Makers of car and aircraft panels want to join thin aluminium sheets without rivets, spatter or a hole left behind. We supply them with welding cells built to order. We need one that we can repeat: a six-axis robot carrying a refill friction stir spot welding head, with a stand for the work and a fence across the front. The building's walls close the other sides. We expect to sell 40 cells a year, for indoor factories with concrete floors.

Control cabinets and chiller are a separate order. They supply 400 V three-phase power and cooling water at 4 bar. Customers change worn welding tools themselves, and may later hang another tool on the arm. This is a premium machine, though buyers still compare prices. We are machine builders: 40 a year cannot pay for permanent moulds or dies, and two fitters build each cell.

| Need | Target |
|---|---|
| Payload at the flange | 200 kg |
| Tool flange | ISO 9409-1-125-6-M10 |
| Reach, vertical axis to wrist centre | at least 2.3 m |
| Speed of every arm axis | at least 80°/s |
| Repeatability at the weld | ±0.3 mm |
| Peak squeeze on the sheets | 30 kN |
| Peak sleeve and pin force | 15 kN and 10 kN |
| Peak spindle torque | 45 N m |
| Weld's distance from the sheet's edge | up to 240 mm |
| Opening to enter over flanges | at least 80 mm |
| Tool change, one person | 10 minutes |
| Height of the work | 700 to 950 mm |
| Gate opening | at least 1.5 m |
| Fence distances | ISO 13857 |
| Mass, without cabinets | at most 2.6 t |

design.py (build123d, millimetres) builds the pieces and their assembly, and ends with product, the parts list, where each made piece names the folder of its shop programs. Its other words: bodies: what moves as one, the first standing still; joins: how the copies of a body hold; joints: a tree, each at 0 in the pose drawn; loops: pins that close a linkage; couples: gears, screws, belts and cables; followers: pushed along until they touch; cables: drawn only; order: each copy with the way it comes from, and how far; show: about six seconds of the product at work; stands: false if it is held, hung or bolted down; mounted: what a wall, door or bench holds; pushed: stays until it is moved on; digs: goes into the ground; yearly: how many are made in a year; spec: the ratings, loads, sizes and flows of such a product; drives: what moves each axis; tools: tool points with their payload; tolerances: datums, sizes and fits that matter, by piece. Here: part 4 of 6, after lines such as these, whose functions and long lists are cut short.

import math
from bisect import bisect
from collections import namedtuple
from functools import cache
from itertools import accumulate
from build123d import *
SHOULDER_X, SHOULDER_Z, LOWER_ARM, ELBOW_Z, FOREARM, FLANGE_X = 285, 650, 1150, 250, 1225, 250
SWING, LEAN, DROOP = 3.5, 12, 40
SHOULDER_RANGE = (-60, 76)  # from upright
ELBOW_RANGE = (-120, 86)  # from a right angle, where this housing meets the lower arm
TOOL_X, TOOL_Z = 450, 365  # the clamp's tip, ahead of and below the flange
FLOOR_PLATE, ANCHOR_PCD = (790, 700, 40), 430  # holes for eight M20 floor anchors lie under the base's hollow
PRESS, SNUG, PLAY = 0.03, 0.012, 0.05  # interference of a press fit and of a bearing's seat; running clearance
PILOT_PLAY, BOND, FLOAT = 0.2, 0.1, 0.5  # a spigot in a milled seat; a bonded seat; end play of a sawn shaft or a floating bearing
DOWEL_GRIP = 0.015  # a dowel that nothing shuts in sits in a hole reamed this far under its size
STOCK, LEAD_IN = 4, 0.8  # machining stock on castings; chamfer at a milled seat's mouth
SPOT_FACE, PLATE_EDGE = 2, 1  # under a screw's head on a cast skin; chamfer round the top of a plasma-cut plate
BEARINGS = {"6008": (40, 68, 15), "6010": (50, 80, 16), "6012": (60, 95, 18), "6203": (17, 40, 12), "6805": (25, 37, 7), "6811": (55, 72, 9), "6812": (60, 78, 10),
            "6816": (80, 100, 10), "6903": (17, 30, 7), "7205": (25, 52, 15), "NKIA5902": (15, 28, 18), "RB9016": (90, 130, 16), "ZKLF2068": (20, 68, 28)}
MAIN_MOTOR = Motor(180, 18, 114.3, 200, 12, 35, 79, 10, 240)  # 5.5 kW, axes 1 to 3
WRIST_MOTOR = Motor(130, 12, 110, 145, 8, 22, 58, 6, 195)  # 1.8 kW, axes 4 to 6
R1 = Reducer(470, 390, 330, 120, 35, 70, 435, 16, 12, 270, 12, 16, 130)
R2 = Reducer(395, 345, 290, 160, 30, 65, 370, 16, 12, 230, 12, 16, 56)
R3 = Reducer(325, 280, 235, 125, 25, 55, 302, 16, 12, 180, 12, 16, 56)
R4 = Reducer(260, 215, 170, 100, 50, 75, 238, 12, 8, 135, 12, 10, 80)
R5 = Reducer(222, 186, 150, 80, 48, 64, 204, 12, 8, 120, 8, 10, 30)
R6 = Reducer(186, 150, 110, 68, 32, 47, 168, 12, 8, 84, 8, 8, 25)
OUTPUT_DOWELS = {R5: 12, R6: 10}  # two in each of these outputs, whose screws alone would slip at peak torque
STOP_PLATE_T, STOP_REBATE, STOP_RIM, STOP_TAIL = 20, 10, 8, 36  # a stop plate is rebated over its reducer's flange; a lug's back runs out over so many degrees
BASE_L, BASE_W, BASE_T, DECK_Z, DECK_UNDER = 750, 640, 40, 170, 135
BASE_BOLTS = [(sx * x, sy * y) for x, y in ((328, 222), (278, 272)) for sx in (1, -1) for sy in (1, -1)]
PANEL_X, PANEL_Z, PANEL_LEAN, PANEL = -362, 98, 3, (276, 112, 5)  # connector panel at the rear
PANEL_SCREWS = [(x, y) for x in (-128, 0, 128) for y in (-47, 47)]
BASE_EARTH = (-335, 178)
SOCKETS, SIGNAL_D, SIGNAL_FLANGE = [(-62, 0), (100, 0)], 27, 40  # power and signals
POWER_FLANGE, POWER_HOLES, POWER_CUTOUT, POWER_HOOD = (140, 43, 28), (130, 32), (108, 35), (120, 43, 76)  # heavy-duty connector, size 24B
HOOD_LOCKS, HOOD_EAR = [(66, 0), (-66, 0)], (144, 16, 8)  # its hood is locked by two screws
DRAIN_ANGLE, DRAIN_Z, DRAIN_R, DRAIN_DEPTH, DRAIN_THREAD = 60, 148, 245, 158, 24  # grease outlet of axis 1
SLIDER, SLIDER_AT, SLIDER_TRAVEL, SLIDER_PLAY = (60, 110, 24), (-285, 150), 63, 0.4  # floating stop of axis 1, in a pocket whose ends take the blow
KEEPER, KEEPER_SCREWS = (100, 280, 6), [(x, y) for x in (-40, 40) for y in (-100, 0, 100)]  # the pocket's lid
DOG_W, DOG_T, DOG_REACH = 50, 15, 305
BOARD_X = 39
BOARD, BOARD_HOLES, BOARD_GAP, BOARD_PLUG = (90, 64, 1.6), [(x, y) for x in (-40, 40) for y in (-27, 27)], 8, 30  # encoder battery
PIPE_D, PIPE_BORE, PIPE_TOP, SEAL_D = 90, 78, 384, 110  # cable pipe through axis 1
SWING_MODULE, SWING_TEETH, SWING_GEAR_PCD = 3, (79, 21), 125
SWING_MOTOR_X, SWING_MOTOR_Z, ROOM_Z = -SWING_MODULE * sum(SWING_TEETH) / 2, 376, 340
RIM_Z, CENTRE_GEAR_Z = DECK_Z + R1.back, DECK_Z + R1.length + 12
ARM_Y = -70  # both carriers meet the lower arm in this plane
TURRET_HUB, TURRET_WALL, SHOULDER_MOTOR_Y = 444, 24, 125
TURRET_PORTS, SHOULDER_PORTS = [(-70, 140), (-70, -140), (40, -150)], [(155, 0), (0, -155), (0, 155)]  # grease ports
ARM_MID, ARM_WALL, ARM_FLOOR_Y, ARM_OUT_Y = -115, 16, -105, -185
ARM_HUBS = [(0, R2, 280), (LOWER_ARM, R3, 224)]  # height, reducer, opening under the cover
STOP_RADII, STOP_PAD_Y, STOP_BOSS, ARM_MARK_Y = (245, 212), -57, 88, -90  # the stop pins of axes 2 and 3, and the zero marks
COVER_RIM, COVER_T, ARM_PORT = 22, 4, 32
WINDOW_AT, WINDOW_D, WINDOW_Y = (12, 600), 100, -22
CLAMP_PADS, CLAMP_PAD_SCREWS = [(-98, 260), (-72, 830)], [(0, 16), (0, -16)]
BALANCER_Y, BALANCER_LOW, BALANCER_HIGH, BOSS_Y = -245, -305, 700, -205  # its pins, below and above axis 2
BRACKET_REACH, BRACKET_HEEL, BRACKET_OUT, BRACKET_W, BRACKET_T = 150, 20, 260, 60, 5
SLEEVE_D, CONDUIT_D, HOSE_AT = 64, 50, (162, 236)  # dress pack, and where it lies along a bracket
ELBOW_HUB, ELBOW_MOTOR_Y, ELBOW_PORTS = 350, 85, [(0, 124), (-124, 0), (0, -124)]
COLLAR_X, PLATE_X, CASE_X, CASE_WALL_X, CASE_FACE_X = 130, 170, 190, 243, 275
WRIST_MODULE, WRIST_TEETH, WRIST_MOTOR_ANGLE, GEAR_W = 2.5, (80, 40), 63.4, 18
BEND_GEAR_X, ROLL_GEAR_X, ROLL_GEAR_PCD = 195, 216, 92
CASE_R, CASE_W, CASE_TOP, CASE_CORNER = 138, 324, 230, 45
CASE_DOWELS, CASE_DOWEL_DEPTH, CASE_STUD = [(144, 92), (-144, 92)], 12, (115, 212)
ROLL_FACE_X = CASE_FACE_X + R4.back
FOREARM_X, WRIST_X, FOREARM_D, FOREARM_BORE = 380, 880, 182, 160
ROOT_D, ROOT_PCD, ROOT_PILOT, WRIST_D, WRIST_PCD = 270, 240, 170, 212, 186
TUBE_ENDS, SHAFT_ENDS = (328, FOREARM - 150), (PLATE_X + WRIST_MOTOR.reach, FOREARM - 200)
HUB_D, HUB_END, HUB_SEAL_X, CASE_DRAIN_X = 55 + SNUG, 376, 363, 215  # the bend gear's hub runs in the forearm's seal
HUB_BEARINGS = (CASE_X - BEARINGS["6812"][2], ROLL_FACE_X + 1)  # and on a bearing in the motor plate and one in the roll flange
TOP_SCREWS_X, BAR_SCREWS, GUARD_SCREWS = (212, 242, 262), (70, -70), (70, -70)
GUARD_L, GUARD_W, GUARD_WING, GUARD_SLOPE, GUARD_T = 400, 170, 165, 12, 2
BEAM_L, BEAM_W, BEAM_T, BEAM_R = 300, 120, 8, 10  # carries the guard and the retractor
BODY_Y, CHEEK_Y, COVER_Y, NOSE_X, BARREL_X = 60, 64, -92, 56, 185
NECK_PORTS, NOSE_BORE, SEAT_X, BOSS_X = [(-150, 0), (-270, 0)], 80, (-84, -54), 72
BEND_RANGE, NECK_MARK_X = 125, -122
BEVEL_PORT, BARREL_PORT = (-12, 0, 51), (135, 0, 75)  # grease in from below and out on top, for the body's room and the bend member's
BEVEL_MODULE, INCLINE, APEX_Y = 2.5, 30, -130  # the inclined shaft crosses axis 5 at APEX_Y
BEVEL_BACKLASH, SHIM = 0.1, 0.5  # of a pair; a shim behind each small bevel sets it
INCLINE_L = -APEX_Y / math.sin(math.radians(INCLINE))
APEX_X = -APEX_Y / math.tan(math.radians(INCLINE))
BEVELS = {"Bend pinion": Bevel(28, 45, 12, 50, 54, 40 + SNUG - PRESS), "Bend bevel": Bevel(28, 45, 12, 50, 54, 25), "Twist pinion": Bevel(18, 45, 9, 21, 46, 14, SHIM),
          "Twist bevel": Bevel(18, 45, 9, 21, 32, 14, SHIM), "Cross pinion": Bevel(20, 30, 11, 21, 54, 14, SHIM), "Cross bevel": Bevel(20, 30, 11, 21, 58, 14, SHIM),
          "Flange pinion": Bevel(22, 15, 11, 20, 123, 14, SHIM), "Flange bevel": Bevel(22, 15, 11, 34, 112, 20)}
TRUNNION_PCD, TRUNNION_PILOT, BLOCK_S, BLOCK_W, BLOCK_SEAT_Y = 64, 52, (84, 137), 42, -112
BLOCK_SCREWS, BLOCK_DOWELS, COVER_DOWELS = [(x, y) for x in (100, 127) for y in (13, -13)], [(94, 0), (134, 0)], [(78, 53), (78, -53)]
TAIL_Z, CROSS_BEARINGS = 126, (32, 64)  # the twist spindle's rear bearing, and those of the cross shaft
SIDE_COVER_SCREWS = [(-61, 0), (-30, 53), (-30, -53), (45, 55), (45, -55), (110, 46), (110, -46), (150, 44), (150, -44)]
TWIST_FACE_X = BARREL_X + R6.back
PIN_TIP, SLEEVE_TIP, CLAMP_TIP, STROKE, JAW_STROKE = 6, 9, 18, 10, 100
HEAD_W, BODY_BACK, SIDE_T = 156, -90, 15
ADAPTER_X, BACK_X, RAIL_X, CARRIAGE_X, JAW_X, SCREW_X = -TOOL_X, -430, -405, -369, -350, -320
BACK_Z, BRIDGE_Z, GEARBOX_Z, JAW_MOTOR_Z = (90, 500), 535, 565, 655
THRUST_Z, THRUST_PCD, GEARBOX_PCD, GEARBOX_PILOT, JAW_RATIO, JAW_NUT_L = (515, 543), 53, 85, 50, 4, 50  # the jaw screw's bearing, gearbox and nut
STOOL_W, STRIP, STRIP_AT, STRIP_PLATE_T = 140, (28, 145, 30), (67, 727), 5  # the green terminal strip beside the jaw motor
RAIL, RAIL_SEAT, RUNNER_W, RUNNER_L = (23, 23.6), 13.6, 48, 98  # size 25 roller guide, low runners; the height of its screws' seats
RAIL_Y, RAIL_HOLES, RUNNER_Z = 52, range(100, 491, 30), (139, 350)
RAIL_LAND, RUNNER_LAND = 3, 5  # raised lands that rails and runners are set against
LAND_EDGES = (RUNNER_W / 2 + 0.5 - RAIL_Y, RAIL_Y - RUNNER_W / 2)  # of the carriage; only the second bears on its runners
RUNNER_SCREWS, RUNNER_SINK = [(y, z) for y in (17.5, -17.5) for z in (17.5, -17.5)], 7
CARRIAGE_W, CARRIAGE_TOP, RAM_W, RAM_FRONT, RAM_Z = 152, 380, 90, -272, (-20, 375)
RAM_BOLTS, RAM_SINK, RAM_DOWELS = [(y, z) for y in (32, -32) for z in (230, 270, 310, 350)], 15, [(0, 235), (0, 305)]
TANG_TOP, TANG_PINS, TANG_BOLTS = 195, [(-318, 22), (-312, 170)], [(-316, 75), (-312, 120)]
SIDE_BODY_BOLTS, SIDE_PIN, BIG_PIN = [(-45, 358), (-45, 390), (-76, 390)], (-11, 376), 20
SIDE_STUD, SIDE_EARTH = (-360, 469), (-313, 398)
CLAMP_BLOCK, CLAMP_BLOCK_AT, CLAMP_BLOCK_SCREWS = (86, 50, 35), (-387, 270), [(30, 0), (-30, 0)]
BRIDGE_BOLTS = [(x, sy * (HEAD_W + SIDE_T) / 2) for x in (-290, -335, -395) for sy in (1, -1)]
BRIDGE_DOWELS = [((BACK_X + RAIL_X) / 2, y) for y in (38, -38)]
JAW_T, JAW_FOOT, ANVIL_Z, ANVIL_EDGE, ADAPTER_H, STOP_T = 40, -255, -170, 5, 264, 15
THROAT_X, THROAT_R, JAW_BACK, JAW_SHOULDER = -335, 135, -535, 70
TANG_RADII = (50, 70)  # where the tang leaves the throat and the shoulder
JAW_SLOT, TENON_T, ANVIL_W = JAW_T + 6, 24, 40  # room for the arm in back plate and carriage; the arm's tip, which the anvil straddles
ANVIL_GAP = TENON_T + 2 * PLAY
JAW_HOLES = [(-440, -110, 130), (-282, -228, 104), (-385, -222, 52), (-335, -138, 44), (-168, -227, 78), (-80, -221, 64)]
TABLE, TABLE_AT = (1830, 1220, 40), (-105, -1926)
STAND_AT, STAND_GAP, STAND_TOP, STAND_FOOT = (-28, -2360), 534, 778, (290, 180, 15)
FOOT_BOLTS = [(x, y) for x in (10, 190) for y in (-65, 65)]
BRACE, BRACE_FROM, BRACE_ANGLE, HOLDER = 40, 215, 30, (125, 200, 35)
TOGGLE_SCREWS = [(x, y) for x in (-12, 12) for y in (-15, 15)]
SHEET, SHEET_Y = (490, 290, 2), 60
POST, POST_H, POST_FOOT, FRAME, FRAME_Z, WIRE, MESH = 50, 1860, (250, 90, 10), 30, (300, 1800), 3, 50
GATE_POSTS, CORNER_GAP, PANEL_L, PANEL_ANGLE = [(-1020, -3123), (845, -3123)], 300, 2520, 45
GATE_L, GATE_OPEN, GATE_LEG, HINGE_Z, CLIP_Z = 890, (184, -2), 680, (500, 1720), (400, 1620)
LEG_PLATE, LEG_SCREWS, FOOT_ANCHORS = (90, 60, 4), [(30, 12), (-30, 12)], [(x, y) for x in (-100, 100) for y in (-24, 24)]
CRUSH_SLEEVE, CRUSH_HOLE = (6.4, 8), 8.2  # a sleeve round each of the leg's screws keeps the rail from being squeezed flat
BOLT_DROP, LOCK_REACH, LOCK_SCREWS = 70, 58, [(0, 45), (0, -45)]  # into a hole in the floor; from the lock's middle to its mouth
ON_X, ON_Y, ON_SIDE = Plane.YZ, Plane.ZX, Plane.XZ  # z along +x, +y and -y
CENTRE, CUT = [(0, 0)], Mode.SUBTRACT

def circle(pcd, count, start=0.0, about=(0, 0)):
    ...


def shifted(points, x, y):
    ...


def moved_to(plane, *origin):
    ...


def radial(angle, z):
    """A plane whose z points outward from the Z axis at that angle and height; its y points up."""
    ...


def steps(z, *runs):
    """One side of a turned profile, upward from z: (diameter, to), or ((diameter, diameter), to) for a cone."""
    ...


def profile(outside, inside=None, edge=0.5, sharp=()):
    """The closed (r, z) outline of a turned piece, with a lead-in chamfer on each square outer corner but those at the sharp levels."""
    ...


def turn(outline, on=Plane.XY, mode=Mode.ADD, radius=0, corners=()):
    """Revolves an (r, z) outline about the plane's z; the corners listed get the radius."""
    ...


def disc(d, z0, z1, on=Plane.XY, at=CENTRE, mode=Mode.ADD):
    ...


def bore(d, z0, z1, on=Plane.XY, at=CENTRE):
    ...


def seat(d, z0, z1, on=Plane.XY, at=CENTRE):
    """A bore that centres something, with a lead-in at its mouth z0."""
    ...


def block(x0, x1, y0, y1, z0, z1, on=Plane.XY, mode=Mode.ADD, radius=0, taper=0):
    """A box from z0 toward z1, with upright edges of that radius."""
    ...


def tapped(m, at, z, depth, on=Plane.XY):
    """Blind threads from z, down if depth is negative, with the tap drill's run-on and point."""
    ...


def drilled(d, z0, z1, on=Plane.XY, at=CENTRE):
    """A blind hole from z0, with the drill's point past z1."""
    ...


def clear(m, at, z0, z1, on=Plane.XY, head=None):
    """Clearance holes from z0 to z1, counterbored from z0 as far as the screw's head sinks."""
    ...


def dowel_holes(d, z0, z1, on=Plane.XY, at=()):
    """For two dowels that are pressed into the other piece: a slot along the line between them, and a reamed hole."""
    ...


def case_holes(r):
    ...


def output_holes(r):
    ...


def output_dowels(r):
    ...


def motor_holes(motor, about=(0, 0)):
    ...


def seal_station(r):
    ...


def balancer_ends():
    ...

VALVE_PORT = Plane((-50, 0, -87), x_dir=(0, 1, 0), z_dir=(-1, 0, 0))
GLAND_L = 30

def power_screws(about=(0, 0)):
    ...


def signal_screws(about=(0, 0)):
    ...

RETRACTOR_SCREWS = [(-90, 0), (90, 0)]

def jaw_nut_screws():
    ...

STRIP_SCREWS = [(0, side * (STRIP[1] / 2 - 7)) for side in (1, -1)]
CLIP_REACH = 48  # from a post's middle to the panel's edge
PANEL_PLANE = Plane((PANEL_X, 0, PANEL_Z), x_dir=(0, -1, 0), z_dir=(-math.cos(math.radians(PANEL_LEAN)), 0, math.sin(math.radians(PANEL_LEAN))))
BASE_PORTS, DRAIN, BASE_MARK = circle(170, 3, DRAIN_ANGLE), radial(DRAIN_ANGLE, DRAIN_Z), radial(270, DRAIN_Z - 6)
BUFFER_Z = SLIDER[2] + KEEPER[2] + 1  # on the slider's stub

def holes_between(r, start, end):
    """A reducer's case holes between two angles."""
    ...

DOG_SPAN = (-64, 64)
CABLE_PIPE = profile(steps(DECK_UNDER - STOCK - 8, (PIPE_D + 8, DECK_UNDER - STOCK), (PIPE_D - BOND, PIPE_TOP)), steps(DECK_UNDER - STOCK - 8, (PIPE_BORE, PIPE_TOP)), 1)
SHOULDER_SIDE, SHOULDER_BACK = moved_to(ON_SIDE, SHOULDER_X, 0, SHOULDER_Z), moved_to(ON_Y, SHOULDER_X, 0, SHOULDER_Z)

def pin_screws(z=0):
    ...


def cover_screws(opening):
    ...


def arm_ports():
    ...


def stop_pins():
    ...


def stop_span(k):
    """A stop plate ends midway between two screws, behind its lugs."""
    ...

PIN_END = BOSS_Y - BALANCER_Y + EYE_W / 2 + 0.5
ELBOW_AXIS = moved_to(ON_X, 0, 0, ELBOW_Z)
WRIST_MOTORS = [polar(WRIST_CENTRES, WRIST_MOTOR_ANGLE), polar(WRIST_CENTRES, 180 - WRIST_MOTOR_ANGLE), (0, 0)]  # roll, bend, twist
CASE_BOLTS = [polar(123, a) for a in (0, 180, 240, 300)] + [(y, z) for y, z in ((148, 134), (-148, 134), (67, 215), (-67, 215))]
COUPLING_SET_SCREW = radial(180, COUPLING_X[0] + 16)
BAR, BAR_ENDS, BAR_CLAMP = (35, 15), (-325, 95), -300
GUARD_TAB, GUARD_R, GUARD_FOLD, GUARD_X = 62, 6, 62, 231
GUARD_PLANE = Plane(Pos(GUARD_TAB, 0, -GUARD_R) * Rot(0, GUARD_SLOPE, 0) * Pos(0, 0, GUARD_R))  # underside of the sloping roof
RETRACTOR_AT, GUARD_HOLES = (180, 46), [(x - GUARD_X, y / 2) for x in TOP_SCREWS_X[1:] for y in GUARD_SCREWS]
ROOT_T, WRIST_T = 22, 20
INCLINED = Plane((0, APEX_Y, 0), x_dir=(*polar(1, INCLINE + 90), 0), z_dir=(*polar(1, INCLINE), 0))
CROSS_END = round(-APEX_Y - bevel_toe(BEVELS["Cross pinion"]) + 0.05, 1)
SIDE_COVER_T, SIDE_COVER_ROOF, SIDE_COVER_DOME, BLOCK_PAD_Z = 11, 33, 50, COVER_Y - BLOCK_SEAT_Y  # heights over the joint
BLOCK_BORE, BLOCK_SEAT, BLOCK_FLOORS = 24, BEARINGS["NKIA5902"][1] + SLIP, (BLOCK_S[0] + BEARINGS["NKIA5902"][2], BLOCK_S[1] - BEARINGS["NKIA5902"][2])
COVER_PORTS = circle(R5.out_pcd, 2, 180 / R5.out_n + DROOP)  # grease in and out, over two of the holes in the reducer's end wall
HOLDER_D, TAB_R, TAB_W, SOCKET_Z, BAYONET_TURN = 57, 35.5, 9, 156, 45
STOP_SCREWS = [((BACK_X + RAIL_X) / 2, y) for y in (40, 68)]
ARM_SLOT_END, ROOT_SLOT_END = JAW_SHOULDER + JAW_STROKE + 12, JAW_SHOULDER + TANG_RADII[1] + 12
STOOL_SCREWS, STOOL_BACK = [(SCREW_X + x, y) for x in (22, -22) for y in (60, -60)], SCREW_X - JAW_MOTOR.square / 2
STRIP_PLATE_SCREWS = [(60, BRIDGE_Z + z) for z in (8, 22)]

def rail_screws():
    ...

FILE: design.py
def make_bridge():
    with BuildPart() as bridge:
        block(BACK_X, -268, -HEAD_W / 2 - SIDE_T - 2, HEAD_W / 2 + SIDE_T + 2, BACK_Z[1], BRIDGE_Z, radius=8)
        seat(BEARINGS["ZKLF2068"][1], BRIDGE_Z, THRUST_Z[0], at=[(SCREW_X, 0)])
        bore(38, BACK_Z[1], BRIDGE_Z, at=[(SCREW_X, 0)])
        bore(6, BACK_Z[1], THRUST_Z[0], at=circle(THRUST_PCD, 4, 0, (SCREW_X, 0)))
        dowel_holes(8, BACK_Z[1], BRIDGE_Z, at=BRIDGE_DOWELS)
        clear(8, BRIDGE_BOLTS, BRIDGE_Z, BACK_Z[1], head=BRIDGE_Z - 10)
        tapped(8, STOOL_SCREWS, BRIDGE_Z, -18)
    return bridge.part


def make_motor_stool():
    """It centres on the screw's bearing, and the gearbox in it."""
    axis = [(SCREW_X, 0)]
    with BuildPart() as stool:
        block(STOOL_BACK, 2 * SCREW_X - STOOL_BACK, -STOOL_W / 2, STOOL_W / 2, BRIDGE_Z, GEARBOX_Z, radius=3)
        seat(BEARINGS["ZKLF2068"][1] + PLAY, BRIDGE_Z, THRUST_Z[1] + 8, at=axis)
        seat(GEARBOX_PILOT, GEARBOX_Z, BRIDGE_Z, at=axis)
        clear(8, STOOL_SCREWS, GEARBOX_Z, BRIDGE_Z)
        clear(6, circle(GEARBOX_PCD, 4, 45, *axis), BRIDGE_Z, GEARBOX_Z, head=BRIDGE_Z + 10)
        tapped(6, STRIP_PLATE_SCREWS, STOOL_BACK, 13, ON_X)
    return stool.part


def make_strip_plate():
    (y, z), (width, length, _) = STRIP_AT, STRIP
    with BuildPart() as plate:
        block(y - width / 2 - 2, y + width / 2, BRIDGE_Z + 1, z + length / 2, 0, STRIP_PLATE_T, radius=3)
        clear(6, STRIP_PLATE_SCREWS, 0, STRIP_PLATE_T)
        bore(4, 0, STRIP_PLATE_T, at=shifted(STRIP_SCREWS, y, z))
    return plate.part


def make_jaw_stop():
    with BuildPart() as stop:
        block(BACK_X, CARRIAGE_X + 10, 31, 77, 0, STOP_T, radius=4)
        clear(8, STOP_SCREWS, 0, STOP_T)
    return stop.part


def runner_screws():
    return [p for y in (RAIL_Y, -RAIL_Y) for z in RUNNER_Z for p in shifted(RUNNER_SCREWS, y, z)]


def make_carriage():
    with BuildPart() as carriage:
        block(-CARRIAGE_W / 2, CARRIAGE_W / 2, BACK_Z[0], CARRIAGE_TOP, CARRIAGE_X, JAW_X)
        block(*LAND_EDGES, BACK_Z[0], CARRIAGE_TOP, CARRIAGE_X - RUNNER_LAND, CARRIAGE_X)
        block(-JAW_SLOT / 2, JAW_SLOT / 2, 0, ROOT_SLOT_END, CARRIAGE_X - RUNNER_LAND, JAW_X, mode=CUT, radius=11)
        clear(6, runner_screws(), JAW_X, CARRIAGE_X, head=JAW_X - RUNNER_SINK)
        bore(10, CARRIAGE_X, JAW_X, at=RAM_BOLTS)
        dowel_holes(8, CARRIAGE_X - RUNNER_LAND, JAW_X, at=RAM_DOWELS)
    return carriage.part


FORK_W, FORK_END = JAW_T + PILOT_PLAY, TANG_TOP + 12
NUT_FLOOR = RAM_Z[1] - JAW_NUT_L - 2
SCREW_FLOOR = NUT_FLOOR - JAW_STROKE - 8
RAM_BORE = profile(steps(SCREW_FLOOR, (RAM_W, RAM_Z[1])), steps(SCREW_FLOOR, (28, NUT_FLOOR), (40, RAM_Z[1])), sharp=[SCREW_FLOOR, NUT_FLOOR])


def make_jaw_ram():
    """The jaw's backbone: the ball nut sits in its top, and its fork takes the anvil arm's moment on two pins. At 30 kN its cheeks bear 200 MPa."""
    with BuildPart() as ram:
        block(JAW_X, RAM_FRONT, -RAM_W / 2, RAM_W / 2, *RAM_Z)
        block(-FORK_W / 2, FORK_W / 2, RAM_Z[0] - 20, FORK_END, JAW_X, RAM_FRONT, ON_X, CUT, radius=11)
        turn([(0, RAM_BORE[0][1]), *[p for p in RAM_BORE[::-1] if p[0] < 21], (0, RAM_Z[1])], moved_to(Plane.XY, SCREW_X, 0, 0), CUT)
        tapped(6, shifted(jaw_nut_screws(), SCREW_X, 0), RAM_Z[1], -12)
        clear(10, RAM_BOLTS, RAM_FRONT, JAW_X, ON_X, head=RAM_FRONT - RAM_SINK)
        bore(8 - DOWEL_GRIP, JAW_X, JAW_X + 11, ON_X, RAM_DOWELS)
        bore(BIG_PIN - DOWEL_GRIP, -RAM_W / 2, RAM_W / 2, ON_SIDE, TANG_PINS)
        clear(8, TANG_BOLTS, RAM_W / 2, 0, ON_SIDE)
        bore(8, -RAM_W / 2, 0, ON_SIDE, TANG_BOLTS)
    return ram.part


FRONT_HOLES = [(-180, 6), (-205, 12), (-240, 6)]
TOOLING_HOLES = [(-495, 30), (-222, -192), (-36, -192)]  # they hold it on the mill


def make_anvil_arm():
    """At the peak of 30 kN it bears 180 MPa, and 230 at the pins; the whole frame opens by 2.2 mm, which the jaw's servo follows."""
    tang, heel, tip = RAM_FRONT - 2, (-260, -302), ANVIL_W / 2
    with BuildPart() as arm:
        with BuildSketch() as side:
            with BuildLine():
                throat = CenterArc((THROAT_X + THROAT_R, ANVIL_Z + THROAT_R), THROAT_R, 270, -90 - math.degrees(math.asin((RAM_Z[0] - ANVIL_Z) / THROAT_R - 1)))
                Polyline(throat @ 1, (tang, RAM_Z[0]), (tang, TANG_TOP), (JAW_X, TANG_TOP), (JAW_X, JAW_SHOULDER), (JAW_BACK, JAW_SHOULDER), (JAW_BACK, -60))
                RadiusArc((JAW_BACK, -60), heel, -244)
                Polyline(heel, (-tip, JAW_FOOT), (tip, JAW_FOOT), (tip, ANVIL_Z), throat @ 0)
            make_face()
            for corner, radius in ((throat @ 1, TANG_RADII[0]), ((JAW_X, JAW_SHOULDER), TANG_RADII[1]), ((JAW_BACK, JAW_SHOULDER), 12), ((tang, TANG_TOP), 12), ((JAW_X, TANG_TOP), 12)):
                fillet(side.vertices().sort_by_distance(corner)[0], radius)
            for x, z, d in JAW_HOLES:
                with Locations((x, z)):
                    Circle(d / 2, mode=CUT)
        extrude(amount=JAW_T / 2, both=True)
        clear(8, TOOLING_HOLES + TANG_BOLTS, -JAW_T / 2, JAW_T / 2)
        bore(BIG_PIN, -JAW_T / 2, JAW_T / 2, at=TANG_PINS)
        clear(8, CENTRE, JAW_FOOT, ANVIL_Z, ON_Y)
        for side in (1, -1):
            block(-tip, tip, JAW_FOOT, ANVIL_Z, side * TENON_T / 2, side * JAW_T, mode=CUT)
        for z, d in FRONT_HOLES:
            drilled(d, tip, tip - 8, ON_X, [(z, 0)])
    return arm.part


def make_anvil():
    half, gap = ANVIL_W / 2, ANVIL_GAP / 2
    with BuildPart() as anvil:
        block(-half, half, -JAW_T / 2, JAW_T / 2, JAW_FOOT, -JAW_STROKE)
        chamfer(anvil.edges().group_by(Axis.Z)[-1], ANVIL_EDGE)
        block(-half, half, -gap, gap, JAW_FOOT, ANVIL_Z, mode=CUT)
        tapped(8, CENTRE, ANVIL_Z, 18)
    return anvil.part


# ================================================================ fixture
def stand_places():
    """The two stands; each one's x points away from the other."""
    return [Pos(STAND_AT[0] + side * STAND_GAP / 2, STAND_AT[1], TABLE[2]) * Rot(0, 0, 90 - side * 90) for side in (1, -1)]


def table_holes():
    rim = [(x, y) for x in (-760, 760) for y in (-455, 0, 455)]
    grid = [(x, y) for x in range(-600, 601, 200) for y in (-200, 0, 200, 400)]
    feet = [(p.X - TABLE_AT[0], p.Y - TABLE_AT[1]) for at in stand_places() for p in ((at * Pos(x, y)).position for x, y in FOOT_BOLTS)]
    return rim, grid + feet


def make_fixture_plate():
    with BuildPart() as plate:
        block(-TABLE[0] / 2, TABLE[0] / 2, -TABLE[1] / 2, TABLE[1] / 2, 0, TABLE[2], radius=6)
        chamfer(plate.edges().group_by(Axis.Z)[-1], PLATE_EDGE)
        clear(20, table_holes()[0], 0, TABLE[2])
        bore(12, 0, TABLE[2], at=table_holes()[1])
    return plate.part


def make_stand_foot():
    with BuildPart() as foot:
        block(-42, STAND_FOOT[0] - 42, -STAND_FOOT[1] / 2, STAND_FOOT[1] / 2, 0, STAND_FOOT[2], radius=5)
        clear(12, FOOT_BOLTS, 0, STAND_FOOT[2])
    return foot.part


def square_tube(side, wall, length, mitres=(0, 0)):
    """Along z from 0; a mitre raises the end toward +x."""
    with BuildPart() as tube:
        block(-side / 2, side / 2, -side / 2, side / 2, -2 * side, length + 2 * side, radius=wall + 1)
        block(wall - side / 2, side / 2 - wall, wall - side / 2, side / 2 - wall, -2 * side, length + 2 * side, mode=CUT, radius=1)
        split(bisect_by=Plane(Rot(0, -mitres[0], 0)), keep=Keep.TOP)
        split(bisect_by=Plane(Pos(0, 0, length) * Rot(0, -mitres[1], 0)), keep=Keep.BOTTOM)
    return tube.part


STAND_POST_L = STAND_TOP - TABLE[2] - STAND_FOOT[2]
BRACE_L = (BRACE_FROM - POST / 2) / math.sin(math.radians(BRACE_ANGLE))
BRACE_MITRES = (-BRACE_ANGLE, 90 - BRACE_ANGLE)
HOLDER_X = (-40, HOLDER[0] - 40)


def make_stand_post():
    return square_tube(POST, 3, STAND_POST_L)


def make_stand_brace():
    return square_tube(BRACE, 3, BRACE_L, BRACE_MITRES)


def holder_bolts():
    return [(62, y) for y in (80, -80)]


def make_stand_top():
    with BuildPart() as top:
        block(*HOLDER_X, -HOLDER[1] / 2, HOLDER[1] / 2, 0, 12, radius=4)
        bore(10, 0, 12, at=holder_bolts())
    return top.part


TOGGLE_X = 16


def make_work_holder():
    with BuildPart() as holder:
        block(*HOLDER_X, -HOLDER[1] / 2, HOLDER[1] / 2, 0, HOLDER[2], radius=4)
        block(HOLDER_X[0], (SHEET[0] - STAND_GAP) / 2 + 0.5, -HOLDER[1], HOLDER[1], HOLDER[2] - 2 * SHEET[2], HOLDER[2], mode=CUT)
        clear(10, holder_bolts(), HOLDER[2], 0, head=HOLDER[2] - 12)
        tapped(5, shifted(TOGGLE_SCREWS, TOGGLE_X, 0), HOLDER[2], -11)
    return holder.part


def make_sheet():
    with BuildPart() as sheet:
        block(-SHEET[0] / 2, SHEET[0] / 2, -SHEET[1] / 2, SHEET[1] / 2, 0, SHEET[2], radius=2)
    return sheet.part


# ================================================================ fence
FRAME_H = FRAME_Z[1] - FRAME_Z[0]
SHORT_L = CORNER_GAP - 2 * CLIP_REACH
BAY = (PANEL_L - FRAME) / 3
ROD_D, LEG_L, LATCH_PLATE = 8, FRAME_Z[0] - 91, (135, 450, 3)
TIE_L = round(math.hypot(GATE_L - FRAME, FRAME_H / 2 - 60))
POST_L, SWITCH_Z = POST_H - POST_FOOT[2] - 5, 1250


def make_post():
    return square_tube(POST, 3, POST_L)


def make_post_foot():
    with BuildPart() as foot:
        block(-POST_FOOT[0] / 2, POST_FOOT[0] / 2, -POST_FOOT[1] / 2, POST_FOOT[1] / 2, 0, POST_FOOT[2], radius=5)
        bore(14, 0, POST_FOOT[2], at=FOOT_ANCHORS)
        bore(12, 0, POST_FOOT[2])
    return foot.part


def make_stile():
    return square_tube(FRAME, 2, FRAME_H)


def make_mullion():
    return square_tube(FRAME, 2, FRAME_H - 2 * FRAME)


def leg_holes():
    return [(FRAME / 2 - z, GATE_LEG - FRAME + x) for x, z in LEG_SCREWS]


def make_gate_rail():
    tube = square_tube(FRAME, 2, GATE_L - 2 * FRAME)
    with BuildPart() as rail:
        add(tube)
        bore(CRUSH_HOLE, -FRAME, FRAME, ON_SIDE, leg_holes())
    return rail.part


def make_leg_plate():
    width, high, thick = LEG_PLATE
    with BuildPart() as plate:
        block(-width / 2, width / 2, FRAME - 4 - high, FRAME - 4, 0, thick, radius=4)
        clear(6, LEG_SCREWS, 0, thick)
    return plate.part


def make_panel_rail():
    return square_tube(FRAME, 2, PANEL_L - 2 * FRAME)


def make_short_rail():
    return square_tube(FRAME, 2, SHORT_L - 2 * FRAME)


def make_gate_leg():
    return square_tube(FRAME, 2, LEG_L)


def rod(d, length):
    with BuildPart() as bar:
        disc(d, 0, length)
    return bar.part


def make_gate_tie():
    return rod(ROD_D, TIE_L)


def make_gate_bar():
    return rod(ROD_D, GATE_L - FRAME)


def make_latch_plate():
    with BuildPart() as plate:
        block(-LATCH_PLATE[0], 0, 0, LATCH_PLATE[1], 0, LATCH_PLATE[2], radius=4)
    return plate.part


def make_switch_plate():
    with BuildPart() as plate:
        block(-35, 35, -65, 65, 0, 5, radius=4)
        bore(5, 0, 5, at=LOCK_SCREWS)
    return plate.part


# ================================================================ where everything goes
BASE = Pos(0, 0, FLOOR_PLATE[2]) * Rot(0, 0, -90)
TURRET = BASE * Rot(0, 0, SWING)
ARM = TURRET * Pos(SHOULDER_X, 0, SHOULDER_Z) * Rot(0, LEAN, 0)
ELBOW = ARM * Pos(0, 0, LOWER_ARM) * Rot(0, DROOP - LEAN, 0)
WRIST = ELBOW * Pos(FOREARM, 0, ELBOW_Z)
BEND = WRIST * Rot(0, -DROOP, 0)
TOOL = BEND * Pos(FLANGE_X + TOOL_X, 0, -TOOL_Z)
ROLL_AXIS = ELBOW * ELBOW_AXIS.location
X_, Y_, SIDE_, FLIP = ON_X.location, ON_Y.location, ON_SIDE.location, Rot(180, 0, 0)
UP, DOWN = (0, 0, 1), (0, 0, -1)

places, bodies, joins, joints, couples, loops = {}, {"ground": []}, [], [], [], []


def up(z, x=0, y=0):
    return Pos(x, y, z)


def towards(frame, way=UP):
    return [round(v, 6) for v in (frame * Pos(way)).position - frame.position]


def point(frame, *p):
    return [round(v, 3) for v in (frame * Pos(*p)).position]


def fit(piece, body, *where):
    """Places copies of a piece on a body, and gives their names."""
    placed = places.setdefault(piece, [])
    names = [f"{piece}-{len(placed) + k + 1}" for k in range(len(where))]
    placed.extend(where)
    bodies.setdefault(body, []).extend(names)
    return names


def put(names, frame=None, way=UP, travel=60, on=None, by="press", **more):
    """A step of the order: the copies come from that way of the frame, and may be joined to the copy 'on'."""
    if on:
        joins.extend([name, on, by] for name in names)
    return {"put": names, **({"from": towards(frame, way), "travel": travel} if frame is not None else {}), **more}


def group(name, steps_aside, frame, way=UP, travel=300, **more):
    return [{"group": name, "steps": steps_aside}, put(["@" + name], frame, way, travel, **more)]


def screws(m, length, body, frame, at, z, way=1):
    """Cap screws whose heads bear at z of the frame, on its upper side or (way = -1) its lower."""
    return put(fit(f"Screw M{m}x{length}", body, *[frame * up(z, x, y) * Rot(90 - 90 * way, 0, 0) for x, y in at]), frame, (0, 0, way), length + 5)


def plugs(body, frame, at, z, way=1):
    return put(fit("Grease plug", body, *[frame * up(z, x, y) * Rot(90 - 90 * way, 0, 0) for x, y in at]), frame, (0, 0, way), 20)


def set_screw(length, body, frame, r):
    return put(fit(f"Set screw M6x{length}", body, frame * up(r + length)), frame, UP, 20)


def dowels(size, body, frame, at, z, on, way=1, travel=40):
    return put(fit(f"Dowel {size}", body, *[frame * up(z, x, y) for x, y in at]), frame, (0, 0, way), travel, on)


def feather_key(name, key, body, frame, shaft):
    return put(fit(name, body, frame * up(key.floor)), frame, UP, 20, shaft)


def bearing(name, frame, outer_body, inner_body, housing, shaft, way=1, travel=60):
    """Pressed into its housing and onto its shaft; with no housing named, its outer ring slips in against a shoulder or is clamped by a cover."""
    outer, inner = fit(f"Bearing {name} outer", outer_body, frame), fit(f"Bearing {name} inner", inner_body, frame)
    joins.extend([ring[0], host, "press"] for ring, host in ((outer, housing), (inner, shaft)) if host)
    return put(outer + inner, frame, (0, 0, way), travel)


def earth_lug(body, frame):
    return [put(fit("Earth lug", body, frame), frame, UP, 20), screws(6, 12, body, frame, CENTRE, 1.5)]


def conduit_clamp(body, frame):
    """A clamp that is spun onto a stud; the conduit runs along the frame's y."""
    return [put(fit("Set screw M8x20", body, frame * up(10)), frame, UP, 25), put(fit("Conduit clamp", body, frame), frame, UP, 20)]


def hinge(name, on, moves, frame, span=None, way=UP, **more):
    joints.append({"name": name, "type": "hinge", "on": on, "moves": moves, "at": point(frame, 0, 0, 0), "axis": towards(frame, way), **({"range": span} if span else {}), **more})


def slide(name, on, moves, frame, span, **more):
    joints.append({"name": name, "type": "slide", "on": on, "moves": moves, "at": point(frame, 0, 0, 0), "axis": towards(frame), "range": span, **more})


def follow(follower, driver, ratio, between, **more):
    couples.append({"follows": follower, "drive": driver, "ratio": ratio, "between": between, **more})


def motor(size, body, rotor_body, frame, turned=0):
    """A servo's frame, brake, encoder and rotor."""
    fixed = [name for part in ("frame", "brake", "encoder") for name in fit(f"{size} motor {part}", body, frame)]
    return put(fixed + fit(f"{size} motor rotor", rotor_body, frame * Rot(0, 0, turned)))


def reducer(n, case_body, case_frame, carrier_body, carrier_frame, input_body, input_frame):
    r = (R1, R2, R3, R4, R5, R6)[n - 1]
    unit = fit(f"Reducer {n} case", case_body, case_frame) + fit(f"Reducer {n} seal", case_body, case_frame * up(6.5))
    unit += fit(f"Reducer {n} carrier", carrier_body, carrier_frame) + fit(f"Reducer {n} input", input_body, input_frame)
    return [put(unit), put(fit(f"Reducer {n} O-ring", case_body, case_frame * up(seal_station(r))), in_place="opened")]


def case_screws(r, body, frame, z, length, span, thick):
    """A reducer's case screws; the longer ones hold a stop plate too."""
    longer = holes_between(r, *span)
    return [screws(r.case_m, length, body, frame, [p for p in case_holes(r) if p not in longer], z, -1), screws(r.case_m, length + thick, body, frame, longer, z - thick, -1)]


def shim(name, body, frame):
    return put(fit("Bevel shim", body, frame * up(BEVELS[name].back - SHIM)), frame, DOWN, 60)


def bevel(name, body, frame, shaft, way=-1):
    return put(fit(name, body, frame), frame, (0, 0, way), 60, shaft)


# ---------------------------------------------------------------- base and axis 1
swing_motor = TURRET * up(SWING_MOTOR_Z, SWING_MOTOR_X) * Rot(0, 180, 0)
swing_pinion = swing_motor * Rot(0, 0, 180) * up(22)
panel = BASE * PANEL_PLANE.location
slider, board_holes = BASE * up(SLIDER_AT[1], SLIDER_AT[0]), shifted(BOARD_HOLES, BOARD_X, 0)
power_plug = panel * up(PANEL[2] + POWER_FLANGE[2] + POWER_HOOD[2] + GLAND_L, *SOCKETS[0]) * Rot(0, 0, -90) * Rot(0, 90, 0)
order = [
    put(fit("Floor plate", "ground", Rot(0, 0, -90))),
    *group("pedestal", [
        put(fit("Turret", "turret", TURRET)),
        *group("swing reducer", [
            *reducer(1, "turret", TURRET * up(DECK_Z), "ground", BASE * up(DECK_Z), "swing input", TURRET * up(DECK_Z)),
            put(fit("Centre gear", "swing input", TURRET * up(CENTRE_GEAR_Z)), TURRET),
            screws(8, 25, "swing input", TURRET, circle(SWING_GEAR_PCD, 6), CENTRE_GEAR_Z + 16),
        ], TURRET, DOWN, 150),
        put(fit("Swing dog", "turret", TURRET * up(DECK_Z + R1.front - DOG_T)), TURRET, DOWN),
        *case_screws(R1, "turret", TURRET, DECK_Z + R1.front, 55, DOG_SPAN, DOG_T),
        put(fit("Base", "ground", BASE), BASE, DOWN, 100),
        screws(16, 60, "ground", BASE, output_holes(R1), DECK_UNDER, -1),
        plugs("ground", BASE, BASE_PORTS, DECK_UNDER - STOCK, -1),
        put(fit("Drain plug", "ground", BASE * DRAIN.location * up(DRAIN_R - 2)), BASE * DRAIN.location, UP, 25),
        put(fit("Cable pipe", "ground", BASE), BASE, DOWN, 400, "Base-1", "glue"),  # retaining compound, which seals it too
        put(fit("Pipe seal", "turret", TURRET * up(354)), TURRET, UP, 50, "Turret-1"),
        *[put(fit("Pipe grommet", "ground", at), at, UP, 20, "Cable pipe-1") for at in (BASE * up(PIPE_TOP), BASE * up(CABLE_PIPE[0][1]) * FLIP)],
    ], BASE, UP, 100),
    screws(20, 70, "ground", BASE, BASE_BOLTS, BASE_T),
    *earth_lug("ground", BASE * up(BASE_T + 2, *BASE_EARTH) * Rot(0, 0, 180)),
    *group("connector panel", [
        put(fit("Connector panel", "ground", panel)),
        *[put(fit(name, "ground", panel * up(PANEL[2], x, y)), panel) for name, (x, y) in zip(("Power socket", "Signal socket"), SOCKETS)],
        screws(4, 8, "ground", panel, power_screws(SOCKETS[0]) + signal_screws(SOCKETS[1]), PANEL[2] + 4),
        put(fit("Board spacer", "ground", *[panel * up(0, x, y) * FLIP for x, y in board_holes]), panel, DOWN, 20),
        put(fit("Battery board", "ground", panel * up(-BOARD_GAP, BOARD_X) * FLIP), panel, DOWN, 30),
        screws(3, 14, "ground", panel, board_holes, -BOARD_GAP - BOARD[2], -1),
    ], panel, UP, 80),
    screws(5, 12, "ground", panel, PANEL_SCREWS, PANEL[2]),
    put(fit("Power plug", "ground", power_plug), panel, UP, 40),
    screws(6, 20, "ground", panel, shifted(HOOD_LOCKS, *SOCKETS[0]), PANEL[2] + POWER_FLANGE[2] + HOOD_EAR[2]),
    *group("swing stop", [
        put(fit("Stop slider", "swing stop", slider)),
        put(fit("Stop keeper", "ground", slider * up(SLIDER[2])), BASE, UP, 40),
        put(fit("Stop buffer", "swing stop", slider * up(BUFFER_Z)), BASE, UP, 30, "Stop slider-1"),
    ], BASE, UP, 60),
    screws(8, 20, "ground", slider, KEEPER_SCREWS, SLIDER[2] + KEEPER[2]),
    *group("swing motor", [
        motor("Main", "turret", "swing rotor", swing_motor, 180),
        put(fit("Swing pinion", "swing rotor", swing_pinion), swing_motor, UP, 70),
        set_screw(8, "swing rotor", swing_pinion * radial(180, 10).location, MAIN_MOTOR.shaft / 2),
    ], TURRET, UP, 120),
    screws(12, 35, "turret", swing_motor, motor_holes(MAIN_MOTOR), -MAIN_MOTOR.flange, -1),

    plugs("turret", TURRET, TURRET_PORTS, 362),
]
hinge("swing", "ground", "turret", TURRET * up(DECK_Z + 30), [-180 - SWING, 180 - SWING])
hinge("swing input", "turret", "swing input", TURRET * up(DECK_Z + R1.length))
hinge("swing rotor", "turret", "swing rotor", swing_motor, way=DOWN)
slide("swing stop", "ground", "swing stop", slider * Y_, [-SLIDER_TRAVEL, SLIDER_TRAVEL])
follow("swing input", "swing", -50, ["Reducer 1 input-1", "Reducer 1 carrier-1"], unit=True)
follow("swing rotor", "swing input", -SWING_TEETH[0] / SWING_TEETH[1], ["Swing pinion-1", "Centre gear-1"])


# ---------------------------------------------------------------- axes 2 and 3
def big_joint(n, r, name, body, hub, arm_hub, motor_y, case_screw, ports):
    """The reducer in its hub, and the motor behind it; 'hub' has z along +y."""
    pad = hub * up(motor_y) * Rot(0, 180, 0) * Rot(0, 0, 180)
    hinge(f"{name} rotor", body, f"{name} rotor", pad, way=DOWN)
    servo = motor("Main", body, f"{name} rotor", pad)
    return [*group(f"{name} reducer", reducer(n, body, hub * up(ARM_Y), "lower arm", arm_hub * up(ARM_Y), f"{name} rotor", hub * up(ARM_Y)), hub, DOWN, 150),
            put(fit(f"{name.title()} stop", body, hub * up(ARM_Y + r.front + STOP_REBATE - STOP_PLATE_T)), hub, DOWN),
            *case_screws(r, body, hub, ARM_Y + r.front, case_screw, stop_span(n - 2), STOP_PLATE_T - STOP_REBATE),
            plugs(body, hub, ports, motor_y - 8),
            put(servo["put"], hub, UP, 120),
            screws(12, 30, body, pad, motor_holes(MAIN_MOTOR), -MAIN_MOTOR.flange, -1)]


arm_side, elbow_side = ARM * SIDE_, ARM * up(LOWER_ARM) * SIDE_
(low_x, low_z), (high_x, high_z) = balancer_ends()
tilt = Rot(0, math.degrees(math.atan2(high_x - low_x, high_z - low_z)), 0)
low_pin, high_pin = TURRET * Pos(low_x, BOSS_Y, low_z) * SIDE_, ARM * Pos(0, BOSS_Y, BALANCER_HIGH) * SIDE_
rod_frame, cylinder_frame = TURRET * Pos(low_x, BALANCER_Y, low_z) * tilt, TURRET * Pos(high_x, BALANCER_Y, high_z) * tilt
brackets = [arm_side * up(-ARM_OUT_Y, x, z) * Rot(0, 0, 180) for x, z in CLAMP_PADS]
stop_pads = [arm_side * up(-STOP_PAD_Y, x, z) * FLIP for x, z in stop_pins()]
order += [
    *big_joint(2, R2, "shoulder", "turret", TURRET * SHOULDER_BACK.location, ARM * Y_, SHOULDER_MOTOR_Y, 55, SHOULDER_PORTS),
    *group("lower arm", [
        put(fit("Lower arm", "lower arm", ARM)),
        put(fit("Stop pin", "lower arm", *stop_pads), arm_side, DOWN, 70, "Lower arm-1"),
        *[put(fit("Stop buffer", "lower arm", at * up(2)), at, UP, 40, f"Stop pin-{n}") for n, at in enumerate(stop_pads, 1)],
    ], arm_side, UP, 250),
    screws(16, 60, "lower arm", arm_side, output_holes(R2), -ARM_FLOOR_Y),
    plugs("lower arm", arm_side, arm_ports(), -ARM_FLOOR_Y),
    put(fit("Shoulder cover", "lower arm", arm_side * up(-ARM_OUT_Y)), arm_side),
    screws(6, 12, "lower arm", arm_side, cover_screws(ARM_HUBS[0][2]), COVER_T - ARM_OUT_Y),
    put(fit("Window cover", "lower arm", arm_side * up(-WINDOW_Y - COVER_T, *WINDOW_AT)), arm_side, DOWN, 30),
    screws(6, 12, "lower arm", arm_side, shifted(cover_screws(WINDOW_D), *WINDOW_AT), -WINDOW_Y - COVER_T, -1),
    *[step for pin, link in ((low_pin, "turret"), (high_pin, "lower arm")) for step in (put(fit("Balancer pin", link, pin), pin, UP, 80), screws(6, 16, link, pin, pin_screws(), 8))],
    put(fit("Balancer rod", "balancer rod", rod_frame) + fit("Balancer cylinder", "balancer cylinder", cylinder_frame), arm_side, UP, 100),
]
for pin, link in ((low_pin, "turret"), (high_pin, "lower arm")):
    order += [put(fit("Pin washer", link, pin * up(PIN_END)), pin), screws(12, 25, link, pin, CENTRE, PIN_END + 6)]
order.append(put(fit("Charging valve", "balancer cylinder", cylinder_frame * VALVE_PORT.location), cylinder_frame * VALVE_PORT.location, UP, 20))
for k, at in enumerate(brackets):
    feet = [at * Pos(BRACKET_REACH, 0, z) * Rot(0, 90, 0) for z in HOSE_AT]
    order += [*group(f"hose bracket {k + 1}", [
        put(fit("Hose bracket", "lower arm", at)),
        put(fit("Sleeve clamp", "lower arm", feet[0]) + fit("Conduit clamp", "lower arm", feet[1]), feet[0]),
        screws(8, 16, "lower arm", at * X_, [(0, z) for z in HOSE_AT], BRACKET_REACH - BRACKET_T, -1),
    ], at, UP, 8), screws(8, 16, "lower arm", at, CLAMP_PAD_SCREWS, BRACKET_T)]
order += [
    *group("elbow", [
        put(fit("Elbow housing", "elbow", ELBOW)),
        *big_joint(3, R3, "elbow", "elbow", ELBOW * Y_, ARM * up(LOWER_ARM) * Y_, ELBOW_MOTOR_Y, 50, ELBOW_PORTS),
    ], arm_side, DOWN, 200),
    screws(16, 60, "lower arm", elbow_side, output_holes(R3), -ARM_FLOOR_Y),
    put(fit("Elbow cover", "lower arm", elbow_side * up(-ARM_OUT_Y)), elbow_side),
    screws(6, 12, "lower arm", elbow_side, cover_screws(ARM_HUBS[1][2]), COVER_T - ARM_OUT_Y),
]
hinge("shoulder", "turret", "lower arm", ARM * Y_ * up(-20), [angle - LEAN for angle in SHOULDER_RANGE])
hinge("elbow", "lower arm", "elbow", ELBOW * Y_ * up(-20), [angle - DROOP + LEAN for angle in ELBOW_RANGE])
hinge("balancer foot", "turret", "balancer rod", rod_frame * Y_, [-55, 50])
slide("balancer", "balancer rod", "balancer cylinder", rod_frame * up(290), [-195, 6])
loops.append({"between": ["balancer cylinder", "lower arm"], "at": point(cylinder_frame, 0, 0, 0), "axis": towards(ARM, (0, 1, 0))})
follow("shoulder rotor", "shoulder", 193, ["Reducer 2 input-1", "Reducer 2 carrier-1"], unit=True)
follow("elbow rotor", "elbow", -171, ["Reducer 3 input-1", "Reducer 3 carrier-1"], unit=True)

# ---------------------------------------------------------------- wrist drives and forearm
wrist_motors = [ROLL_AXIS * up(PLATE_X, y, z) for y, z in WRIST_MOTORS]
meshed = [3 * a + 180 / WRIST_TEETH[1] for a in (WRIST_MOTOR_ANGLE, 180 - WRIST_MOTOR_ANGLE)]
roll_reducer = ROLL_AXIS * up(ROLL_FACE_X) * FLIP
order += [
    dowels("8x40", "elbow", ROLL_AXIS, CASE_DOWELS, PLATE_X - 10, "Elbow housing-1"),
    put(fit("Motor plate", "elbow", ROLL_AXIS), ROLL_AXIS),
    *group("bend gear", [
        put(fit("Bend gear", "bend shaft", ROLL_AXIS)),
        bearing("6812", ROLL_AXIS * up(HUB_BEARINGS[0]), "elbow", "bend shaft", None, "Bend gear-1", -1),
    ], ROLL_AXIS, UP, 100),
    put(fit("Gear case", "elbow", ROLL_AXIS), ROLL_AXIS, UP, 200),
    screws(10, 80, "elbow", ROLL_AXIS, CASE_BOLTS, CASE_X + 42),
    plugs("elbow", ROLL_AXIS, [(0, 150)], CASE_FACE_X),
    plugs("elbow", ROLL_AXIS * SIDE_, [(0, CASE_DRAIN_X)], CASE_R - 1),
    *group("roll reducer", [
        *reducer(4, "elbow", roll_reducer, "forearm", roll_reducer, "roll input", roll_reducer),
        put(fit("Roll gear", "roll input", ROLL_AXIS * up(ROLL_GEAR_X)), ROLL_AXIS, DOWN, 30),
        screws(6, 20, "roll input", ROLL_AXIS, circle(ROLL_GEAR_PCD, 6), ROLL_GEAR_X + 8, -1),
    ], ROLL_AXIS, UP, 180),
    screws(8, 40, "elbow", ROLL_AXIS, case_holes(R4), ROLL_FACE_X - R4.front),
    bearing("6811", ROLL_AXIS * up(HUB_BEARINGS[1]), "forearm", "bend shaft", None, "Bend gear-1"),  # an anvil backs the hub through the motor plate's window
    *group("twist motor", [
        motor("Wrist", "elbow", "twist shaft", wrist_motors[2] * Rot(0, 0, -90), 90),
        put(fit("Twist coupling", "twist shaft", ROLL_AXIS), ROLL_AXIS, UP, 70),
        set_screw(8, "twist shaft", ROLL_AXIS * COUPLING_SET_SCREW.location, WRIST_MOTOR.shaft / 2),
    ], ROLL_AXIS, DOWN, 300),
    screws(8, 25, "elbow", wrist_motors[2], motor_holes(WRIST_MOTOR), -WRIST_MOTOR.flange, -1),
]
for name, at, turned, along in zip(("roll", "bend"), wrist_motors, meshed, (up(ROLL_GEAR_X + GEAR_W - PLATE_X) * FLIP, up(BEND_GEAR_X - PLATE_X))):
    pinion = at * Rot(0, 0, turned) * along
    order += [*group(f"{name} motor", [
        motor("Wrist", "elbow", f"{name} rotor", at, turned),
        put(fit("Wrist pinion", f"{name} rotor", pinion), at),
        set_screw(10, f"{name} rotor", pinion * radial(180, 1.5 * GEAR_W).location, WRIST_MOTOR.shaft / 2),
    ], at, DOWN, 200), screws(8, 25, "elbow", at, motor_holes(WRIST_MOTOR), -WRIST_MOTOR.flange, -1)]
    hinge(f"{name} rotor", "elbow", f"{name} rotor", at)
order += [
    put(fit("Roll flange", "forearm", ROLL_AXIS), ROLL_AXIS),
    put(fit("Tube seal", "forearm", ROLL_AXIS * up(HUB_SEAL_X)), ROLL_AXIS, UP, 40, "Roll flange-1"),
    screws(10, 40, "forearm", ROLL_AXIS, output_holes(R4), ROLL_FACE_X + 22),
    put(fit("Forearm", "forearm", ROLL_AXIS), ROLL_AXIS),
    screws(10, 40, "forearm", ROLL_AXIS, circle(ROOT_PCD, 12), FOREARM_X + ROOT_T),
    put(fit("Twist shaft", "twist shaft", ROLL_AXIS * up(SHAFT_ENDS[0] + FLOAT)), ROLL_AXIS, UP, 700),
    put(fit("Bend tube", "bend shaft", ROLL_AXIS * up(TUBE_ENDS[0] + FLOAT)), ROLL_AXIS, UP, 900),
]

# ---------------------------------------------------------------- wrist
rearward = WRIST * X_ * FLIP
cross, inclined, bend_y, bend_x = BEND * SIDE_, BEND * INCLINED.location, BEND * Y_, BEND * X_
bend_input = WRIST * Y_ * Rot(0, 0, 90)
twist_reducer, flange_bevel = bend_x * up(TWIST_FACE_X) * FLIP, bend_x * up(APEX_X) * FLIP
cross_pinion, flange_pinion = cross * up(-APEX_Y) * Rot(0, 180, 0), inclined * up(INCLINE_L) * Rot(0, 180, 0)
order += [*group("wrist", [
    put(fit("Wrist body", "forearm", WRIST)),
    *group("wrist spindles", [
        put(fit("Bend spindle", "bend shaft", rearward)),
        *[bearing("6008", rearward * up(z), "forearm", "bend shaft", "Wrist body-1", "Bend spindle-1", -1) for z in (-SEAT_X[0] - 15, -SEAT_X[1])],
        bevel("Bend pinion", "bend shaft", rearward, "Bend spindle-1"),
        *group("twist spindle", [
            put(fit("Twist spindle", "twist shaft", rearward)),
            bearing("6805", rearward * up(TAIL_Z), "bend shaft", "twist shaft", None, "Twist spindle-1", -1, 120),
        ], rearward, UP, 200),
        *[bearing("6903", rearward * up(z), "bend shaft", "twist shaft", None, "Twist spindle-1", -1) for z in (53, 46)],
        shim("Twist pinion", "twist shaft", rearward),
        bevel("Twist pinion", "twist shaft", rearward, "Twist spindle-1"),
    ], rearward, DOWN, 320),
    put(fit("Nose cap", "forearm", WRIST * X_ * up(NOSE_X - 8)), WRIST * X_, UP, 30, "Wrist body-1"),
    *[plugs("forearm", WRIST * SIDE_, [at], way * z, way) for at, z in zip(NECK_PORTS, (55, 77)) for way in (1, -1)],
    *[plugs("forearm", WRIST, [BEVEL_PORT[:2]], way * BEVEL_PORT[2], way) for way in (1, -1)],
    put(fit("Bend member", "bend", BEND), bend_x, UP, 200),
    *group("cross shaft", [
        put(fit("Trunnion", "forearm", WRIST * SIDE_)),
        *group("cross shaft alone", [
            put(fit("Cross shaft", "cross shaft", cross)),
            bearing("6203", cross * up(CROSS_BEARINGS[1]), "forearm", "cross shaft", None, "Cross shaft-1"),
        ], cross, UP, 80),
        bearing("6203", cross * up(CROSS_BEARINGS[0]), "forearm", "cross shaft", None, "Cross shaft-1", -1),
        shim("Twist bevel", "cross shaft", cross),
        bevel("Twist bevel", "cross shaft", cross, "Cross shaft-1"),
    ], cross, UP, 100),
    screws(6, 20, "forearm", WRIST * SIDE_, circle(TRUNNION_PCD, 6, 30), 70),
    bearing("6816", cross * up(66), "bend", "forearm", "Bend member-1", "Trunnion-1"),
    shim("Cross pinion", "cross shaft", cross_pinion),
    put(fit("Cross pinion", "cross shaft", cross_pinion), cross),
    put(fit("Pinion washer", "cross shaft", cross * up(CROSS_END)), cross),
    screws(5, 12, "cross shaft", cross, CENTRE, CROSS_END + 1.2),
    *group("bend reducer", [
        *reducer(5, "bend", bend_y * up(BODY_Y), "forearm", WRIST * Y_ * up(BODY_Y), "bend input", bend_input * up(BODY_Y)),
        bevel("Bend bevel", "bend input", bend_input, "Reducer 5 input-1"),
        dowels("12x24", "forearm", WRIST * Y_, output_dowels(R5), BODY_Y - OUTPUT_DOWELS[R5], "Reducer 5 carrier-1", -1),
    ], bend_y, UP, 120),
    screws(10, 80, "forearm", WRIST * Y_, output_holes(R5), BODY_Y + R5.length - 16),
    put(fit("Reducer cover", "bend", bend_y * up(BODY_Y + R5.back)), bend_y),
    screws(8, 40, "bend", bend_y, case_holes(R5), BODY_Y + R5.back + 9),
    plugs("bend", bend_y, COVER_PORTS, BODY_Y + R5.back + 29),
    *[plugs("bend", BEND, [BARREL_PORT[:2]], way * BARREL_PORT[2], way) for way in (1, -1)],
    *group("twist reducer", [
        *reducer(6, "bend", twist_reducer, "head", twist_reducer, "twist input", twist_reducer),
        bevel("Flange bevel", "twist input", flange_bevel, "Reducer 6 input-1", 1),
        dowels("10x20", "head", bend_x, output_dowels(R6), TWIST_FACE_X - OUTPUT_DOWELS[R6], "Reducer 6 carrier-1"),
    ], bend_x, UP, 120),
    screws(8, 25, "bend", bend_x, case_holes(R6), TWIST_FACE_X - R6.front),
    dowels("6x18", "bend", cross, COVER_DOWELS, -COVER_Y - 9, "Bend member-1"),
    *group("side cover", [
        put(fit("Shaft block", "bend", inclined)),
        *group("inclined shaft", [
            put(fit("Inclined shaft", "inclined shaft", inclined)),
            bearing("NKIA5902", inclined * up(BLOCK_S[0]), "bend", "inclined shaft", None, "Inclined shaft-1", travel=100),
        ], inclined, DOWN, 100),
        bearing("NKIA5902", inclined * up(BLOCK_FLOORS[1]), "bend", "inclined shaft", None, "Inclined shaft-1"),
        shim("Cross bevel", "inclined shaft", inclined),
        bevel("Cross bevel", "inclined shaft", inclined, "Inclined shaft-1"),
        shim("Flange pinion", "inclined shaft", flange_pinion),
        bevel("Flange pinion", "inclined shaft", flange_pinion, "Inclined shaft-1"),
        dowels("6x14", "bend", cross, BLOCK_DOWELS, -BLOCK_SEAT_Y - 7.5, "Shaft block-1"),
        put(fit("Side cover", "bend", cross * up(-COVER_Y)), cross, UP, 80),
        screws(6, 25, "bend", cross, BLOCK_SCREWS, SIDE_COVER_ROOF - SPOT_FACE - COVER_Y),
    ], cross, UP, 100),
    screws(6, 20, "bend", cross, SIDE_COVER_SCREWS, SIDE_COVER_T - SPOT_FACE - COVER_Y),
    put(fit("Tool flange", "head", bend_x), bend_x),
    screws(8, 16, "head", bend_x, output_holes(R6), FLANGE_X - 13),
], ROLL_AXIS, UP, 300),
    *[{"put": fit("Screw M10x40", "forearm", ROLL_AXIS * up(WRIST_X + WRIST_T, y, z)), "path": [towards(ROLL_AXIS, (0, 0, 45)), towards(ROLL_AXIS, (y, z, 0))]} for y, z in circle(WRIST_PCD, 10, 18)]]
hinge("roll", "elbow", "forearm", roll_reducer * up(30), [-205, 205], DOWN)
hinge("bend", "forearm", "bend", bend_y * up(BODY_Y + 30), [DROOP - BEND_RANGE, DROOP + BEND_RANGE])
hinge("twist", "bend", "head", twist_reducer * up(20), [-180, 180], DOWN)
hinge("roll input", "elbow", "roll input", roll_reducer * up(R4.length), way=DOWN)
hinge("bend input", "forearm", "bend input", bend_input * up(BODY_Y + 20))
hinge("bend shaft", "forearm", "bend shaft", rearward * up(70), way=DOWN)
hinge("twist input", "bend", "twist input", twist_reducer * up(30), way=DOWN)
hinge("inclined shaft", "bend", "inclined shaft", inclined * up(BLOCK_S[0]))
hinge("cross shaft", "forearm", "cross shaft", cross * up(CROSS_BEARINGS[1] + 6))
hinge("twist shaft", "forearm", "twist shaft", rearward * up(53), way=DOWN)  # the wrist is a differential: shafts that pass a joint turn with it too
follow("roll input", "roll", -71, ["Reducer 4 input-1", "Reducer 4 carrier-1"], unit=True)
follow("roll rotor", "roll input", -2, ["Wrist pinion-1", "Roll gear-1"])
follow("bend input", "bend", -71, ["Reducer 5 input-1", "Reducer 5 case-1"], unit=True)
follow("bend shaft", "bend input", 1, ["Bend pinion-1", "Bend bevel-1"])
follow("bend rotor", "bend shaft", -2, ["Wrist pinion-2", "Bend gear-1"])
follow("twist input", "twist", -81, ["Reducer 6 input-1", "Reducer 6 carrier-1"], unit=True)
follow("inclined shaft", "twist input", -1, ["Flange pinion-1", "Flange bevel-1"])
follow("cross shaft", "inclined shaft", 1, ["Cross pinion-1", "Cross bevel-1"])
follow("twist shaft", "cross shaft", 1, ["Twist pinion-1", "Twist bevel-1"])

# ---------------------------------------------------------------- guard and dress pack on the upper arm
bar = ELBOW * up(ELBOW_Z + CASE_TOP, TOP_SCREWS_X[0])
guard = ELBOW * up(ELBOW_Z + CASE_TOP + BEAM_T, GUARD_X)
roof = guard * GUARD_PLANE.location
retractor = roof * up(GUARD_T, *RETRACTOR_AT)
case_clamp = ROLL_AXIS * X_ * up(CASE_W / 2, *CASE_STUD)
order += [
    *conduit_clamp("elbow", case_clamp),
    put(fit("Cable bar", "elbow", bar), bar),
    screws(8, 25, "elbow", bar, [(0, y / 2) for y in BAR_SCREWS], 15),
    put(fit("Conduit clamp", "elbow", bar * up(15, 0, BAR_CLAMP) * Rot(0, 0, 90)), bar),
    screws(8, 25, "elbow", bar, [(0, BAR_CLAMP)], 0, -1),
    *group("guard", [
        put(fit("Guard beam", "elbow", guard)),
        put(fit("Guard", "elbow", guard), guard, UP, 200),
        put(fit("Retractor tube", "elbow", retractor) + fit("Retractor cap", "elbow", retractor), roof),
        screws(6, 20, "elbow", roof, shifted(RETRACTOR_SCREWS, *RETRACTOR_AT), -BEAM_T, -1),
    ], guard, UP, 200),
    screws(8, 25, "elbow", guard, GUARD_HOLES, GUARD_T),
]

# ---------------------------------------------------------------- welding head
tool_x, tool_side, jaw_axis = TOOL * X_, TOOL * SIDE_, TOOL * up(0, SCREW_X)
turned_tool = TOOL * Rot(0, 0, BAYONET_TURN)
clamp_block = tool_side * up(-HEAD_W / 2 - SIDE_T, *CLAMP_BLOCK_AT) * FLIP
head_clamps = [tool_side * up(HEAD_W / 2 + SIDE_T, *SIDE_STUD) * Rot(0, 0, -115), clamp_block * up(CLAMP_BLOCK[2]) * Rot(0, 0, -90)]
strip = tool_x * up(STOOL_BACK, *STRIP_AT)
under_runners = [(y, z) for y, z in rail_screws() if any(abs(z - middle) < RUNNER_L / 2 + 6 for middle in RUNNER_Z)]
